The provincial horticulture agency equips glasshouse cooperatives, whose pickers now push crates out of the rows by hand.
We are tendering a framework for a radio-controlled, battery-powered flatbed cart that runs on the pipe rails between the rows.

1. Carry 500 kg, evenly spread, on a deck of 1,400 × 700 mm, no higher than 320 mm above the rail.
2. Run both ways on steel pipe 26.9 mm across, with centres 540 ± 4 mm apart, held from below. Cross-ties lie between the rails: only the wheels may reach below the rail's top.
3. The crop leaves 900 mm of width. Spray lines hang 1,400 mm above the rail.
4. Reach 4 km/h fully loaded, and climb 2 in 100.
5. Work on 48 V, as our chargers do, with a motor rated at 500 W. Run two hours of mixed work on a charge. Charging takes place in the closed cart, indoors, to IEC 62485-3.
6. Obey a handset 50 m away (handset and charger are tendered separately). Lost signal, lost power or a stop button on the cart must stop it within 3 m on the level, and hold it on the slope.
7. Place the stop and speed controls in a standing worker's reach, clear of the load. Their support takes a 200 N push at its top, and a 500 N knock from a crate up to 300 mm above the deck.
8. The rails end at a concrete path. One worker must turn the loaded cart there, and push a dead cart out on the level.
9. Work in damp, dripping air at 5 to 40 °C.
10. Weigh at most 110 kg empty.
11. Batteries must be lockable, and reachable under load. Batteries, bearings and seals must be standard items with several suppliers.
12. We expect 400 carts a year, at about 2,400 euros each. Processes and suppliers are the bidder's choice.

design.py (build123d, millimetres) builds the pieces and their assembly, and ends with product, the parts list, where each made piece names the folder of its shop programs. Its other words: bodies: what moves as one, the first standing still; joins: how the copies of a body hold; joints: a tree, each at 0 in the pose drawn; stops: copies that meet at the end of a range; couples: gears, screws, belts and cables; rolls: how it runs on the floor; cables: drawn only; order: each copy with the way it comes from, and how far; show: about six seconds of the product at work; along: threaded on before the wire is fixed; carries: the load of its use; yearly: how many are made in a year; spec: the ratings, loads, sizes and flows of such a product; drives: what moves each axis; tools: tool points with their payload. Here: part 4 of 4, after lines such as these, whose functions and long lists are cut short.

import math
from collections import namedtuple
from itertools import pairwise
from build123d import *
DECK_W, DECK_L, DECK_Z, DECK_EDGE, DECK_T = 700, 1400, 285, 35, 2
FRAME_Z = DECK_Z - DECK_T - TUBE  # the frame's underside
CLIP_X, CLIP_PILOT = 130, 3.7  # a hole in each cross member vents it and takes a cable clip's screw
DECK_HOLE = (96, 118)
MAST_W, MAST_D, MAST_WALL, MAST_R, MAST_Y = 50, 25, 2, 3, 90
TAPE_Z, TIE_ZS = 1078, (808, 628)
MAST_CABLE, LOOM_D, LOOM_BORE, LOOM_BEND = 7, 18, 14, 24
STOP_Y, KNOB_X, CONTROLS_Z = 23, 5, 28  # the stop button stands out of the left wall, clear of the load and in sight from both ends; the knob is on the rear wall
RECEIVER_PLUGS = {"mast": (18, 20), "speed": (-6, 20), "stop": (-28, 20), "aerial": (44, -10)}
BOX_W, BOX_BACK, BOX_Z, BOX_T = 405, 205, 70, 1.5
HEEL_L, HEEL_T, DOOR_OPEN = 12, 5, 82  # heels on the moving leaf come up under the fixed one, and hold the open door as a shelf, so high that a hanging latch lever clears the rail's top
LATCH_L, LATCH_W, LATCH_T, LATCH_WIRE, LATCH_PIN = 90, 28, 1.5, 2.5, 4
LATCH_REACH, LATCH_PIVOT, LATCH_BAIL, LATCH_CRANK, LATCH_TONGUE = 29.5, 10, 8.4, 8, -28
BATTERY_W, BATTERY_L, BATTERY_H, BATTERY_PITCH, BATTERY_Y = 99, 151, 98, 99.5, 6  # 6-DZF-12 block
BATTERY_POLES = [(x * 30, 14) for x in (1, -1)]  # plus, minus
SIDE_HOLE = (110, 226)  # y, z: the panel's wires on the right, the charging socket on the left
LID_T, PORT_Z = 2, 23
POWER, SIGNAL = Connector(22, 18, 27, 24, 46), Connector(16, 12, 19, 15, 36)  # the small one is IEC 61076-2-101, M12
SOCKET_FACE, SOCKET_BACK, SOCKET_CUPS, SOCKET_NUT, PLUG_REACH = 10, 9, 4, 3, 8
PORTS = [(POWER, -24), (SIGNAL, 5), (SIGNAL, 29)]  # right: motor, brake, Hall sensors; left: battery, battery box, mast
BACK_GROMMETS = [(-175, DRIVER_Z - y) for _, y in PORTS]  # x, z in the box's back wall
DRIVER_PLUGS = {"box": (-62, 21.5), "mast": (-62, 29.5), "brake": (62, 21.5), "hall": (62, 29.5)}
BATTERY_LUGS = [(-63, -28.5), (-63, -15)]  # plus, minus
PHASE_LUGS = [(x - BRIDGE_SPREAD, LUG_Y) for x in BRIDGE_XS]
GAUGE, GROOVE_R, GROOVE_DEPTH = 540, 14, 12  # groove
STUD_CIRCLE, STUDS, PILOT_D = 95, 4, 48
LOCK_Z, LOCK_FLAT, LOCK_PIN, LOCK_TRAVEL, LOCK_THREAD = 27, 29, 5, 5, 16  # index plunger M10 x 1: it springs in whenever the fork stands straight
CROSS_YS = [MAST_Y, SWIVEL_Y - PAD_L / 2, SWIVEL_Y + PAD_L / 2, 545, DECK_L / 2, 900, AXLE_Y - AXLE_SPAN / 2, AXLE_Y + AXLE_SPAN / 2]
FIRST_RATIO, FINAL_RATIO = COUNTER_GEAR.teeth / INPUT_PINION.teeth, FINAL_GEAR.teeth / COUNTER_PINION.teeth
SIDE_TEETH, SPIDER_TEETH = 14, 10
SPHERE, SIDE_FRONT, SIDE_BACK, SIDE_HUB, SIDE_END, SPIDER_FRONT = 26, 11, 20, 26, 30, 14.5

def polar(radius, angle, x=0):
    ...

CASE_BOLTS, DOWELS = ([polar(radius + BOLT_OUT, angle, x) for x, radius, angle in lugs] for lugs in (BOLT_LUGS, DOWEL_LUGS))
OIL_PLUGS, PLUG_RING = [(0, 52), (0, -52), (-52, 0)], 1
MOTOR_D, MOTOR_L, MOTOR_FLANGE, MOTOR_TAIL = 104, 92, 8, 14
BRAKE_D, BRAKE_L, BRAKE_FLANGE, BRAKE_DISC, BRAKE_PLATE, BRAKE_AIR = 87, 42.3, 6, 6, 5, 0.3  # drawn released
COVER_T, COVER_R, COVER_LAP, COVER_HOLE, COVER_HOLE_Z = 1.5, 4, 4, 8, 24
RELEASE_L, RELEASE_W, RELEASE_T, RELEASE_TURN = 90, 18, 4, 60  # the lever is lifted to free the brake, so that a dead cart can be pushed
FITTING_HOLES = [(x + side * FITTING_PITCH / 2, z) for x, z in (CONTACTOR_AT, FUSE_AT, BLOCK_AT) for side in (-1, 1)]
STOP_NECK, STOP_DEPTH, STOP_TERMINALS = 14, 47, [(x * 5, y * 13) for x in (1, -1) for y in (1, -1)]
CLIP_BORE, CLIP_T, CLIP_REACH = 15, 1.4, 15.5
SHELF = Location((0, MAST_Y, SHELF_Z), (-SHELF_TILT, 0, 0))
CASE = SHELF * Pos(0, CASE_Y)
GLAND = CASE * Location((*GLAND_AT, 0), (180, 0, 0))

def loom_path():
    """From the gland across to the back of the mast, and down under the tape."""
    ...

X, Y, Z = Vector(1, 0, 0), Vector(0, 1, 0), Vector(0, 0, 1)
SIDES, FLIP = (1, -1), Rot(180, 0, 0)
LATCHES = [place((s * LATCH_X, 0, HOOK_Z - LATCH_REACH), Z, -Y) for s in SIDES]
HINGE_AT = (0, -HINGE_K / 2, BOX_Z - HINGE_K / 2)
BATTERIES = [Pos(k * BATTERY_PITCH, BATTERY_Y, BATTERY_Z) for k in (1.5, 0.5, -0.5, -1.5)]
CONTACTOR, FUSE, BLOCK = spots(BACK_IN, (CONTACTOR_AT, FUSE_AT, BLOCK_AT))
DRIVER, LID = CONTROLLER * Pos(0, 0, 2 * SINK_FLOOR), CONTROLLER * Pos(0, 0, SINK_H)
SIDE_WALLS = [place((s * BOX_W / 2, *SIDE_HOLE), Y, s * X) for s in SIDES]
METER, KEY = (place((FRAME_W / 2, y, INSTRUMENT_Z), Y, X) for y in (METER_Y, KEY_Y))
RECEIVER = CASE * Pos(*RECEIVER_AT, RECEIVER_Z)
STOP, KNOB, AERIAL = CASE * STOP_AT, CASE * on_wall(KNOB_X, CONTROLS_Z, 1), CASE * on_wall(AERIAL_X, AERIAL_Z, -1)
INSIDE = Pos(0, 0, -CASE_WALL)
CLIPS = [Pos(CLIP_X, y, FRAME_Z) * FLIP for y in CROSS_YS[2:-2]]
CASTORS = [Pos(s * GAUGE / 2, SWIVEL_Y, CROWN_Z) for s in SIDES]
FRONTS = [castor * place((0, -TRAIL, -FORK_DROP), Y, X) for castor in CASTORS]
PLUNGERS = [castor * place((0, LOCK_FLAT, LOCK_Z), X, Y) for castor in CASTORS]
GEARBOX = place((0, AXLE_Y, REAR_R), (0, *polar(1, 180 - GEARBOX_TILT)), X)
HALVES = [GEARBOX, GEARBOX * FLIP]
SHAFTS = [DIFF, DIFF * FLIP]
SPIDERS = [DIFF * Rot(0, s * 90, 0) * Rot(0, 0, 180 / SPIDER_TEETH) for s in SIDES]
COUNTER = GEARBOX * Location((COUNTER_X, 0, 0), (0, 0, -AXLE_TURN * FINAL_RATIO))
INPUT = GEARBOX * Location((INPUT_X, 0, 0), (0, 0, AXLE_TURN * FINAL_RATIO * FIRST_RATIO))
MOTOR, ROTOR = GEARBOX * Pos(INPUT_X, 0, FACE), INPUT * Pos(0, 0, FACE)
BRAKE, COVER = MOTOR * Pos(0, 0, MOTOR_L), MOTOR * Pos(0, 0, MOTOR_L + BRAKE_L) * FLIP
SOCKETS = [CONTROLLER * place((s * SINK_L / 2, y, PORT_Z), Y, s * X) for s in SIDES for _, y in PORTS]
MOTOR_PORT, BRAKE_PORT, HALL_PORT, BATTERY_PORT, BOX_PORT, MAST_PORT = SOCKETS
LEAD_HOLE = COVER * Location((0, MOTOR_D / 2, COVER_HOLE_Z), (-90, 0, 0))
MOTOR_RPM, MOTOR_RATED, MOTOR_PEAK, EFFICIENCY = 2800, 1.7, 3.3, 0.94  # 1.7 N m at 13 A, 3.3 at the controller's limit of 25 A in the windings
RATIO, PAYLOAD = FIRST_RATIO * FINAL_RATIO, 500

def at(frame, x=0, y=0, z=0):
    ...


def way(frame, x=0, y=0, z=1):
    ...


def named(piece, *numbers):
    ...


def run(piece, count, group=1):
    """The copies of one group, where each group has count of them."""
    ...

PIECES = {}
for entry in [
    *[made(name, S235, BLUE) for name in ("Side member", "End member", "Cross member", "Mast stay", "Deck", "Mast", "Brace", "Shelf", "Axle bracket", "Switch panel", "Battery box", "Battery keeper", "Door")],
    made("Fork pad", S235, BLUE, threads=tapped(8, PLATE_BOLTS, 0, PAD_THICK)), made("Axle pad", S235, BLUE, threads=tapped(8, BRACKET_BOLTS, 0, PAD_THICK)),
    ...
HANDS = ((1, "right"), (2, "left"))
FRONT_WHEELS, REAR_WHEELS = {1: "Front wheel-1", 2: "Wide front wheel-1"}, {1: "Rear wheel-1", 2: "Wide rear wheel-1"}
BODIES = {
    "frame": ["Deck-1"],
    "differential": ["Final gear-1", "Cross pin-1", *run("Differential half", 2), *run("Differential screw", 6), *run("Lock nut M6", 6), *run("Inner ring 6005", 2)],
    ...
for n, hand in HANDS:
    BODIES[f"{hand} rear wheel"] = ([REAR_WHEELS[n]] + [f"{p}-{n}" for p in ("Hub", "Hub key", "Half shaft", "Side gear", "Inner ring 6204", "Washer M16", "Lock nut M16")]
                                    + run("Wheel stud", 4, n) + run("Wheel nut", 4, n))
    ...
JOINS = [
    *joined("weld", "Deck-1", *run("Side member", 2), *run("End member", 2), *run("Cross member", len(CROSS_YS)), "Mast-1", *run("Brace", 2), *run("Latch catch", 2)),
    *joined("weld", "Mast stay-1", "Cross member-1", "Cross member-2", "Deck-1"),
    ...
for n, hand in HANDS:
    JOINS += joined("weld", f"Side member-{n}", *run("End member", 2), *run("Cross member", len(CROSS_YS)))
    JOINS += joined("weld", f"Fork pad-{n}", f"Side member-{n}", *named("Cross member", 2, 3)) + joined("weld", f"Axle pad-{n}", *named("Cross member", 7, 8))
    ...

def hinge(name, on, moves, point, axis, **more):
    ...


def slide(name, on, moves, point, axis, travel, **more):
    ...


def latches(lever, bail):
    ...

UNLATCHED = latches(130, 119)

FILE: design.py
JOINTS = [
    hinge("drive", "frame", "differential", at(GEARBOX), way(GEARBOX)),
    hinge("countershaft", "frame", "countershaft", at(COUNTER), way(COUNTER)),
    hinge("input shaft", "frame", "input shaft", at(INPUT), way(INPUT)),
    hinge("motor", "frame", "motor rotor", at(ROTOR, z=MOTOR_L / 2), way(ROTOR)),
    hinge("door", "frame", "door", HINGE_AT, (1, 0, 0), range=[0, DOOR_OPEN], after=UNLATCHED, holds_by="hand"),
    hinge("brake release", "frame", "release lever", at(BRAKE, z=BRAKE_L), way(BRAKE, z=-1), range=[0, RELEASE_TURN], holds_by=["Brake cam-1", "Brake body-1"]),
    hinge("key", "frame", "key", at(KEY), way(KEY), range=[0, 90], holds_by=["Key switch barrel-1", "Key switch body-1"]),
    hinge("speed knob", "frame", "speed knob", at(KNOB), way(KNOB), range=[-150, 150]),
    slide("stop button", "frame", "stop button", at(STOP, z=39), way(STOP, z=-1), 5, holds_by=["Stop button head-1", "Stop button body-1"]),
]
for n, hand in HANDS:
    latch = LATCHES[n - 1]
    JOINTS += [
        hinge(f"{hand} rear wheel", "differential", f"{hand} rear wheel", at(SHAFTS[n - 1], z=GAUGE / 2), way(GEARBOX)),
        hinge(f"spider pinion {n}", "differential", f"spider pinion {n}", at(SPIDERS[n - 1], z=SIDE_BACK), way(SPIDERS[n - 1])),
        slide(f"{hand} swivel lock", "frame", f"{hand} plunger", at(PLUNGERS[n - 1]), (0, 1, 0), LOCK_TRAVEL),
        hinge(f"{hand} swivel", "frame", f"{hand} fork", at(CASTORS[n - 1], z=LOCK_Z), (0, 0, 1), after={f"{hand} swivel lock": LOCK_TRAVEL}),
        hinge(f"{hand} front wheel", f"{hand} fork", f"{hand} front wheel", at(FRONTS[n - 1]), (1, 0, 0)),
        hinge(f"{hand} latch", "door", f"{hand} latch lever", at(latch, z=LATCH_PIVOT), way(latch, 0, 1, 0), range=[0, 130], holds_by="hand"),
        hinge(f"{hand} bail", f"{hand} latch lever", f"{hand} latch bail", at(latch, -LATCH_CRANK, 0, LATCH_BAIL), way(latch, 0, -1, 0), range=[-5, 140], slack=True),
    ]

SIDE_RATIO = SIDE_TEETH / SPIDER_TEETH
COUPLES = [
    {"follows": "countershaft", "drive": "drive", "ratio": -FINAL_RATIO, "between": ["Countershaft-1", "Final gear-1"]},
    {"follows": "input shaft", "drive": "countershaft", "ratio": -FIRST_RATIO, "between": ["Input shaft-1", "Counter gear-1"]},
    {"follows": "motor", "drive": "input shaft", "ratio": 1, "between": ["Motor rotor-1", "Input key-1"]},
    *[{"follows": f"spider pinion {n}", "drive": "right rear wheel", "ratio": -SIDE_RATIO, "between": [f"Spider pinion-{n}", "Side gear-1"]} for n in (1, 2)],
    {"follows": "left rear wheel", "drive": "spider pinion 1", "ratio": 1 / SIDE_RATIO, "between": ["Side gear-2", "Spider pinion-1"]},
]


def put(copies, direction=None, travel=0, **more):
    step = {"put": [copies] if isinstance(copies, str) else copies, **more}
    return {**step, "from": list(direction), "travel": travel} if direction is not None else step


def group(name, *steps):
    return {"group": name, "steps": list(steps)}


def bearing(size, n):
    return [f"Inner ring {size}-{n}", f"Outer ring {size}-{n}"]


def welding_steps():
    return [
        put("Side member-1"), put("End member-1", -Y, 60), put("End member-2", Y, 60), put("Side member-2", -X, 60), put(run("Cross member", len(CROSS_YS)), Z, 60), put("Mast stay-1", Z, 60),
        put(run("Fork pad", 2), -Z, 60), put(run("Axle pad", 2), -Z, 60), put("Switch panel-1", -Z, 60), put("Deck-1", Z, 60),
        group("battery box", put("Battery box-1"), put(run("Battery keeper", 2), Z, 200), put(run("Clinch nut M4", len(FITTING_HOLES)), Y, 20), put(run("Clinch nut M5", 4), -Y, 20)),
        put("@battery box", -Z, 60), put("Mast-1", Z, 60), put("Brace-1", X, 60), put("Brace-2", -X, 60), put("Shelf-1", way(SHELF), 60),
        put(run("Latch catch", 2), -Y, 30),
        group("door", put("Door-1"), *[put([f"Hinge moving leaf-{n}", f"Hinge fixed leaf-{n}"], -Z, 60) for n in (1, 2)]),
        put("@door", -Y, 60), *[put([f"Latch {part}-{n}" for part in ("base", "lever", "bail")], path=[[0, 0, LATCH_WIRE + 0.5], [0, -60, 0]]) for n in (1, 2)],
    ]


def castor_steps(n, hand):
    return [
        group(f"{hand} castor",
              put(f"Swivel housing-{n}"), put(f"Swivel plate-{n}", Z, 20), put(bearing(6005, n + 2), -Z, 20), put(bearing(6204, n + 2), Z, 30),
              group(f"{hand} fork", put(f"Fork crown-{n}"), put(f"Kingpin-{n}", Z, 20), put(run("Fork leg", 2, n), -Z, 20)), put(f"@{hand} fork", -Z, 90),
              put(f"Washer M16-{n + 2}", Z, 40), put(f"Lock nut M16-{n + 2}", Z, 40), put([f"Plunger body-{n}", f"Plunger pin-{n}"], Y, 60),
              group(f"{hand} front wheel", put(FRONT_WHEELS[n]), put(bearing(6201, 2 * n), -X, 20), put(f"Wheel spacer-{n}", X, 40), put(bearing(6201, 2 * n - 1), X, 20),
                    put(f"Fork spacer-{2 * n - 1}", X, 20), put(f"Fork spacer-{2 * n}", -X, 20)),
              put(f"@{hand} front wheel", -Z, 110), put(f"Washer M12-{n}", X, 20), put(f"Wheel bolt-{n}", X, 90), put(f"Lock nut M12-{n}", -X, 30)),
        put(f"@{hand} castor", -Z, 60), *[put(run(piece, 4, n), path=[[0, 0, -25], [0, -20, 0], [0, 0, -250]]) for piece in ("Washer M8", "Castor bolt")],
    ]


def gearbox_steps():
    # Each shaft gets both its bearings on the bench press. A large gear goes in 10 off its axis, past the bearing of the shaft before it, then across and down into mesh.
    past_bearing = [way(GEARBOX, z=-25), way(GEARBOX, -10, 0, 0), way(GEARBOX, z=-90)]
    return [
        put("Right gear case-1"), put(run("Dowel", 2), -X, 20),
        group("input shaft", put("Input shaft-1"), put(bearing(6202, 1), X, 60), put(bearing(6202, 2), -X, 20)), put("@input shaft", -X, 100),
        group("countershaft", put("Countershaft-1"), put("Counter key-1", way(COUNTER, 1, 0, 0), 20), put("Counter gear-1", X, 40), put("Gear spacer-1", X, 20),
              put(bearing(6202, 3), X, 20), put(bearing(6202, 4), -X, 20)),
        put("@countershaft", path=past_bearing),
        group("differential",
              put("Differential half-1"), put("Final gear-1", -X, 20), put("Side gear-1", -X, 50),
              group("spider", put("Cross pin-1"), *[put(f"Spider pinion-{n}", way(SPIDERS[n - 1]), 30) for n in (1, 2)]), put("@spider", -X, 40),
              put("Side gear-2", -X, 30), put("Differential half-2", -X, 40), put(run("Differential screw", 6), X, 80), put(run("Lock nut M6", 6), -X, 50),
              put(bearing(6005, 1), X, 20), put(bearing(6005, 2), -X, 20)),
        put("@differential", path=past_bearing),
        put("Case gasket-1", -X, 60), put("Left gear case-1", -X, 60), put(run("Case screw", len(CASE_BOLTS)), -X, 80),
        put(run("Sealing ring", len(OIL_PLUGS)), -X, 30), put(["Breather-1", *run("Oil plug", 2)], -X, 30),
        put("Axle seal-1", X, 20), put("Axle seal-2", -X, 20), put("Input seal-1", X, 40),
    ]


def half_axle_steps(n, hand):
    out = SIDES[n - 1] * X
    return [
        group(f"{hand} tube", put(f"Axle tube-{n}"), put(f"Tube flange-{n}", -out, 20), put(f"Bearing cup-{n}", out, 20), put(f"Saddle-{n}", Z, 30)),
        put(f"@{hand} tube", out, 40),
        *[put(named("Flange screw", *[4 * n - k for k in pair]), path=[list(25 * out), way(HALVES[n - 1], 0, side * 110, 0)]) for pair, side in (((3, 2), 1), ((1, 0), -1))],
        group(f"{hand} half shaft", put(f"Half shaft-{n}"), put(bearing(6204, n), out, 80)), put(f"@{hand} half shaft", out, 260),
        put(f"Circlip-{n}", out, 70), put(f"Hub key-{n}", way(SHAFTS[n - 1], 1, 0, 0), 30),
        group(f"{hand} hub", put(f"Hub-{n}"), put(run("Wheel stud", STUDS, n), -out, 50)), put(f"@{hand} hub", out, 70),
        put(f"Washer M16-{n}", out, 40), put(f"Lock nut M16-{n}", out, 40),
    ]


def axle_steps():
    return [
        group("axle", *gearbox_steps(), *[step for n, hand in HANDS for step in half_axle_steps(n, hand)],
              put("Input key-1", way(INPUT, 1, 0, 0), 20), put([f"Motor {part}-1" for part in ("case", "stator", "windings", "Hall board", "rotor")], X, 40), put(run("Motor screw", 3), X, 25),
              put("Brake key-1", way(INPUT, 1, 0, 0), 20), put([f"Brake {part}-1" for part in ("body", "plate", "rotor", "cam")], X, 40),
              group("brake cover", put("Brake cover-1"), put("Cover grommet-1", way(LEAD_HOLE), 20)), put("@brake cover", X, 60), put(run("Brake screw", 3), X, 60),
              put("Release lever-1", X, 20), put("Lever washer-1", X, 20), put("Lever screw-1", X, 60),
              put(run("Axle bracket", 2), Z, 60), put(run("U-bolt", 4), -Z, 110), put(run("U-bolt nut", 8), Z, 150)),
        put("@axle", -Z, 100), put(run("Washer M8", 8, 2), -Z, 250), put(run("Bracket bolt", 8), -Z, 250),
        *[step for n, _ in HANDS for step in (put(REAR_WHEELS[n], SIDES[n - 1] * X, 110), put(run("Wheel nut", STUDS, n), SIDES[n - 1] * X, 30))],
    ]


def end_plate_steps(n):
    out = SIDES[n - 1] * X
    return [group(f"end plate {n}", put(f"End plate-{n}"),
                  *[put([f"Power {part}-{n}", *run(f"Signal {part}", 2, n)], side * out, 20) for part, side in (("socket seal", -1), ("socket", -1), ("socket nut", 1))]),
            put(f"@end plate {n}", out, 20), put(run("Plate screw", 4, n), out, 20)]


def electric_steps():
    up, rear, inward = way(CASE), way(KNOB), way(STOP, z=-1)
    door_open = {copy: [0, -400, 0] for copy in ["Door-1", *[f"{part}-{n}" for part in ("Hinge moving leaf", "Latch base", "Latch lever", "Latch bail") for n in (1, 2)]]}
    return [
        put("Deck grommet-1", Z, 20), put("Grommet-1", X, 20), put(["Grommet-2", *run("Slit grommet", 2)], -Y, 20),
        put(["Contactor-1", "Fuse holder-1", "Fuse block-1"], -Y, 240, aside=door_open), put(run("Fitting screw", len(FITTING_HOLES)), -Y, 240, aside=door_open),
        put("Charging socket-1", -X, 30), put("Socket nut-1", path=[[25, 0, 0], [0, -160, 0]], aside=door_open), put("Socket cap-1", -X, 20),
        group("controller", put("Controller case-1"), put("Thermal pad-1", Y, 50), put("Controller board-1", Y, 50), put(run("Board screw", 6), Y, 50),
              *[step for n, _ in HANDS for step in end_plate_steps(n)], put("Controller lid-1", Y, 20), put(run("Plate screw", 14)[8:], Y, 20)),
        put("@controller", Y, 60), put(run("Controller screw", 4), Y, 60),
        *[put([f"Power plug-{n}", *run("Signal plug", 2, n)], SIDES[n - 1] * X, 20) for n, _ in HANDS], put(run("Cable clip", len(CLIPS)), -Z, 30), put(run("Clip screw", len(CLIPS)), -Z, 30),
        put(["Voltmeter-1", "Voltmeter window-1"], X, 40), put(["Key switch body-1", "Key switch barrel-1", "Ignition key-1"], X, 60), put("Key switch nut-1", -X, 50),
        put("Key fob-1", X, 40), put("Key ring-1", in_place="opened"),
        group("receiver", put("Receiver box-1"), put("Gland-1", way(GLAND), 20), put("Gland nut-1", up, 60), put("Aerial-1", way(AERIAL), 20), put("Aerial nut-1", rear, 15),
              put(["Stop button body-1", "Stop button head-1"], way(STOP), 30), put("Stop button nut-1", inward, 50), put("Stop button contacts-1", inward, 20),
              put(["Speed potentiometer-1", "Speed shaft-1"], way(KNOB, z=-1), 30), put("Potentiometer nut-1", rear, 25), put("Speed knob-1", rear, 20),
              put("Receiver board-1", up, 60), put(named("Board screw", 7, 8, 9, 10), up, 60), put("Receiver lid-1", up, 20), put(run("Lid screw", 4), up, 30)),
        put("@receiver", up, 40), put(run("Lock nut M4", 2), way(CASE, 0, 1, 0), 150), put(run("Ear screw", 2), way(GLAND), 80),
        put(run("Ear screw", 2, 2), up, 80), put(run("Lock nut M4", 2, 2), way(GLAND), 20),
        put("Loom-1", way(GLAND), 20), put("Tape-1", in_place="wound"), put(run("Cable tie", 2), in_place="tied"),
        put("Battery mat-1", -Y, 200, aside=door_open), put(run("Battery cushion", 2), path=[[0, 0, -20], [0, -200, 0]], aside=door_open),
        *[step for n in range(1, len(BATTERIES) + 1)
          for step in (group(f"battery {n}", put(f"Battery-{n}"), put(f"Battery strap-{n}", in_place="tied")), put(f"@battery {n}", -Y, 200, aside=door_open))],
    ]


ORDER = welding_steps() + axle_steps() + [step for n, hand in HANDS for step in castor_steps(n, hand)] + electric_steps()


def cable(d, colour, *through):
    return {"d": d, "finish": f"{colour} rubber", "through": [["frame", [round(v, 2) for v in point], [round(v, 4) for v in Vector(heading).normalized()]] for point, heading in through]}


def on(frame, point, heading):
    return at(frame, *point), way(frame, *heading)


def backward(*through):
    return [(point, -Vector(heading)) for point, heading in through[::-1]]


def pole(battery, sign):
    return on(BATTERIES[battery], (*BATTERY_POLES[sign < 0], BATTERY_H + 4), Z)


def into_plug(port, kind, down=0):
    return on(port, (down, 0, SOCKET_FACE + kind.length), -Z)


def behind_socket(port, down=0):
    return on(port, (down, 0, -SOCKET_BACK - SOCKET_CUPS), -Z)


def to_controller(n, down=0):
    """Through the box's back wall to the n-th plug on the controller's left end."""
    (x, z), reach = BACK_GROMMETS[n], PORT_Z + BOX_T
    return [((x, BOX_BACK - BOX_T, z - down), Y), *[((x + reach, BOX_BACK + PORT_Z, z), X)] * (PORTS[n][0] == SIGNAL), into_plug(SOCKETS[len(PORTS) + n], PORTS[n][0], down)]


def along_frame(d, start, dx, dz, n):
    """From the axle through the clips to the n-th plug on the controller's right end."""
    x, z, end, bend = CLIP_X - CLIP_REACH + dx, FRAME_Z - CLIP_BORE / 2 - CLIP_T + dz, into_plug(SOCKETS[n], PORTS[n][0]), 3.5 * d + 4
    clips = [((x, y + side * 8, z), -Y) for y in CROSS_YS[2:-2][::-1] for side in SIDES]
    return cable(d, "black", *start, *clips, (Vector(end[0]) + Vector(1, 0.8, 0.6) * bend, (0, -0.8, -0.6)), end)


def to_board(port, plug, heading):
    """A socket's flying lead to its header."""
    return cable(3, "grey", behind_socket(port), on(DRIVER, (*DRIVER_PLUGS[plug], 11), heading))


def to_panel(dy, dz, end):
    """Out of the box's right side, in a hanging loop, to the back of the switch panel."""
    y, z = SIDE_HOLE[0] + dy, SIDE_HOLE[1] + dz
    return [((BOX_W / 2 - 6, y, z), X), ((BOX_W / 2 + 4, y, z), X), ((262, y, z - 48), X), ((end[0] - 14, (y + end[1]) / 2, z - 14), (0.2, end[1] / y - 1, 1)), (end, X)]


def in_receiver(plug, dx=0):
    return on(RECEIVER, (RECEIVER_PLUGS[plug][0] + dx, RECEIVER_PLUGS[plug][1], 8), -Z)


FUSE_IN, FUSE_OUT = (on(FUSE, (side * 15, 0, 26), Z) for side in SIDES)
SWITCH_IN, SWITCH_OUT = (on(CONTACTOR, (side * 13, 0, 60), Z) for side in SIDES)
COIL_PLUS, COIL_MINUS = (on(CONTACTOR, (0, side * 12, 58), Z) for side in SIDES)
BLOCK_IN, CONTROL_FUSE, CHARGE_FUSE = (on(BLOCK, (x, y, 26), Z) for x, y in ((18, 0), (-18, -6), (-18, 6)))
KEY_IN, KEY_OUT = (at(KEY, side * 5, 0, -43) for side in SIDES)
METER_PLUS, METER_MINUS = (at(METER, side * 8, 0, -20) for side in SIDES)
CHARGE_PLUS, CHARGE_MINUS, CHARGE_INHIBIT = (on(SIDE_WALLS[1], (*polar(3.8, a), -16), -Z) for a in (0, 120, 240))
LOOM = loom_path()
BEHIND_MAST = MAST_Y + (MAST_D + MAST_CABLE + 0.5) / 2
BOX_LEAD_END = Vector(-135, 180, BACK_GROMMETS[1][1])  # here the battery box's lead fans out into its four cores

# Supply rails
#   48 V, 13 A rated, 25 A peak: four 12 V blocks in series, 30 A fuse, contactor, power plug, controller; 4 mm2 wire.
#   48 V charging, 2 A: socket, 5 A fuse, 30 A fuse, battery; 1 mm2.
#   48 V control, 0.6 A: 2 A fuse, key switch (and voltmeter), box lead, mast cable, the stop button's first contact, mast cable, then the contactor's and the brake's coils.
#     The key or the stop button cuts both coils: the motor loses its supply and the brake's springs close, however fast the motor still turns.
#     This loop also charges the bridge's capacitors through 47 ohm; the controller closes the contactor only when they are within 3 V of the battery.
#   12 V, 0.5 A for the gate drivers, and 5 V, 0.5 A for logic, Hall sensors and receiver: two converters on the controller board.
# Drivers and inputs
#   motor: the board's three-phase bridge, cable of 3 x 2.5 mm2; Hall sensors: its inputs, 5 x 0.25 mm2; brake: its two low-side switches in series, 2 x 0.25 mm2
#   box lead, 4 x 0.5 mm2: key, both ends of the contactor's coil, and the charging socket's third contact; the charger's plug ties that to minus, and the cart won't drive
#   aerial, speed knob and the stop button's second contact: the receiver board, and from there the screened mast cable of 5 x 0.25 mm2
#   All wires that end in a board's JST XH header are 0.25 mm2.
#   Direction and speed cross the mast cable as checked serial frames, twenty a second. The controller drops contactor and brake when they stay away for 0.2 s,
#     as they do if the cable is cut or shorted, or when they report the second contact open; so no single fault starts the cart or defeats the stop.
#   The receiver drives only while it hears the handset, which is a product of its own, as the charger is.
#   With the brake's lever lifted its coil is open; the controller sees that, and won't drive.
# The terminals of batteries, fuses and contactor wear rubber boots, which aren't drawn
CABLES = [
    *[cable(5, "black", pole(k, -1), ((k * -BATTERY_PITCH + BATTERY_PITCH, BATTERY_Y + BATTERY_POLES[0][1], 196), -X), *backward(pole(k + 1, 1))) for k in range(3)],
    cable(5, "red", pole(0, 1), ((178, 45, 200), Y), *backward(FUSE_IN)),
    cable(5, "red", FUSE_OUT, ((115, 157, 212), -X), ((-117, 123, 212), -X), *backward(SWITCH_IN)),
    cable(5, "red", SWITCH_OUT, ((-169, 126, 197), -Z), ((-174, 146, 181), (-0.1, 1, -0.1)), *to_controller(0, -3)),
    cable(5, "black", pole(3, -1), ((-183, 42, 196), Y), ((-185, 135, 182), (0, 1, -0.1)), ((-178, 176, 173), (0.2, 1, -0.15)), *to_controller(0, 3)),
    *[cable(4, colour, behind_socket(BATTERY_PORT, down), on(DRIVER, (*lug, 10), X)) for colour, down, lug in zip(("red", "black"), (-3.5, 3.5), BATTERY_LUGS)],
    cable(5, "red", FUSE_OUT, ((104, 152, 221), (-1, 0, 0.3)), *backward(BLOCK_IN)),
    cable(2.5, "red", CHARGE_PLUS, ((-150, 114, 232), X), ((10, 146, 246), X), *backward(CHARGE_FUSE)),
    cable(2.5, "black", CHARGE_MINUS, ((-172, 85, 218), -Y), *backward(pole(3, -1))),
    cable(MAST_CABLE, "black", (BOX_LEAD_END, -X), ((-150, *tuple(BOX_LEAD_END)[1:]), -X), *to_controller(1)),
    cable(2, "yellow", COIL_PLUS, ((-135, 132, 228), X), ((-108, 165, 205), (0.1, 1, -1)), ((-112, 179, 166), (-0.3, 0, -1)), (BOX_LEAD_END + (0, -1.2, 1.2), -X)),
    cable(2, "blue", COIL_MINUS, ((-135, 132, 200), X), ((-113, 168, 192), (0.1, 1, -1)), ((-116, 182, 165), (-0.3, 0, -1)), (BOX_LEAD_END + (0, 1.2, 1.2), -X)),
    cable(2, "white", CHARGE_INHIBIT, ((-140, 112, 234), (1, 0.2, 0)), ((-102, 162, 214), (0.1, 1, -0.8)), ((-107, 182, 167), (-0.3, 0, -1)), (BOX_LEAD_END + (0, 1.2, -1.2), -X)),
    cable(2.5, "red", CONTROL_FUSE, ((62, 146, 226), (1, -0.4, 0)), ((150, 120, 222), (1, -0.2, 0)), *to_panel(2.5, -1.5, KEY_IN)),
    cable(2, "black", *backward(*to_panel(0, 2.5, KEY_OUT)), ((120, 128, 226), (-1, 0.5, 0)), ((-30, 158, 218), (-1, 0.2, -0.4)), (BOX_LEAD_END + (0, -1.2, -1.2), -X)),
    cable(2.5, "black", pole(3, -1), ((-150, 45, 208), X), ((150, 90, 222), (1, 0.3, 0)), *to_panel(-2.5, -1.5, METER_MINUS)),
    cable(2, "red", (KEY_OUT, -X), ((292, 122, 232), -Y), (METER_PLUS, X)),
    cable(MAST_CABLE, "black", *backward(in_receiver("mast")), on(GLAND, (0, 0, -14), Z), *[(LOOM @ (k / 8), LOOM % (k / 8)) for k in range(9)],
          *[((0, BEHIND_MAST, z), -Z) for z in (TAPE_Z - 90, *TIE_ZS)], ((24, 108, 566), (0.4, 0, -1)), ((69, 113, 448), (0.28, 0.04, -1)), ((90, 117, 351), (0.17, 0.03, -1)),
          ((*DECK_HOLE, DECK_Z + 6), -Z), ((*DECK_HOLE, DECK_Z - 20), -Z), ((72, 128, 240), (-1, 0.3, 0)), ((-10, 164, 234), (-1, 0.5, -0.3)), ((-60, 183, 165), (-0.6, 0, -1)),
          ((-128, 180, BACK_GROMMETS[2][1]), -X), ((-150, 180, BACK_GROMMETS[2][1]), -X), *to_controller(2)),
    along_frame(9, [on(MOTOR, (-6, -59, 24), -Y), ((92, 1046, 230), -Y)], -2.9, 0, 0),
    along_frame(4, [on(COVER, (0, BRAKE_D / 2, COVER_HOLE_Z), Y), on(COVER, (0, MOTOR_D / 2 + 3, COVER_HOLE_Z), Y), ((165, 1050, 212), (-0.3, -1, 0.2))], 3.8, -2.4, 1),
    along_frame(5, [on(MOTOR, (8, -59, 24), -Y), ((96, 1046, 214), (0.3, -1, 0.1))], 3.9, 2.4, 2),
    *[cable(3, colour, behind_socket(MOTOR_PORT, 3 * k - 3), on(DRIVER, (58, 3 * k - 17, 16), -X), on(DRIVER, (*lug, 10), (-1, 0, -0.4)))
      for k, (lug, colour) in enumerate(zip(PHASE_LUGS, ("yellow", "green", "blue")))],
    to_board(BOX_PORT, "box", (0.2, 1, -0.3)), to_board(MAST_PORT, "mast", X), to_board(BRAKE_PORT, "brake", (-0.2, 1, -0.3)), to_board(HALL_PORT, "hall", -X),
    *[cable(1.4, "red", on(STOP, (x, y, -STOP_DEPTH), -Z), on(CASE, (-23 + 2 * k, 5 + max(y, 0), CONTROLS_Z + x + 4), (0.3, -1, 0)), in_receiver("stop", 2.5 * k - 3.75)) for k, (x, y) in enumerate(STOP_TERMINALS)],
    *[cable(1.4, "grey", on(KNOB * INSIDE, (5 * k, 13, -3.3), -Z), on(CASE, (KNOB_X + 3 * k, 14, 25), -Y), in_receiver("speed", 2.5 * k)) for k in (-1, 0, 1)],
    cable(1.4, "black", on(AERIAL, (0, 0, -8), -Z), on(RECEIVER, (*RECEIVER_PLUGS["aerial"], 3.5), -X)),
]

SHOW = [
    {"move": {"key": 90, "speed knob": 120}, "seconds": 0.4},
    {"move": {"drive": 450}, "seconds": 1.7},
    {"move": {"drive": 0}, "seconds": 1.7},
    {"move": {"stop button": 5}, "seconds": 0.2},
    {"move": {"key": 0, "brake release": RELEASE_TURN}, "seconds": 0.4},
    {"move": {"drive": 90}, "seconds": 0.7},
    {"move": {"brake release": 0, **latches(70, 56)}, "seconds": 0.3},
    {"move": UNLATCHED, "seconds": 0.2},
    {"move": {"door": DOOR_OPEN}, "seconds": 0.7},
]

product = {
    "name": "Remote-controlled rail flatbed cart",
    "yearly": 400,
    "pieces": PIECES,
    "bodies": BODIES,
    "joins": JOINS,
    "joints": JOINTS,
    "stops": [{"joint": "door", "at": DOOR_OPEN, "between": ["Hinge moving leaf-1", "Hinge fixed leaf-1"]}],
    "couples": COUPLES,
    "drives": [{"joint": "drive", "by": ["Motor stator-1", "Motor rotor-1"], "rated": round(MOTOR_RATED * RATIO * EFFICIENCY), "peak": round(MOTOR_PEAK * RATIO * EFFICIENCY),
                "speed": round(MOTOR_RPM * 6 / RATIO), "brake": True}],
    "rolls": {"along": [0, 1, 0], "wheels": [["drive", REAR_WHEELS[n]] for n, _ in HANDS] + [[f"{hand} front wheel", FRONT_WHEELS[n]] for n, hand in HANDS], "driven_by": "drive"},
    "tools": [{"on": "Deck-1", "at": [0, DECK_L / 2, DECK_Z], "payload_kg": PAYLOAD}],
    "carries": [{"on": ["Deck-1"], "newtons": round(PAYLOAD * 9.81)}],  # spread over the whole deck
    "cables": CABLES,
    "order": ORDER,
    "show": SHOW,
    "spec": {"size": [DECK_L, None, 1260], "grams": 98000, "volts": 48, "watts": 500},
}
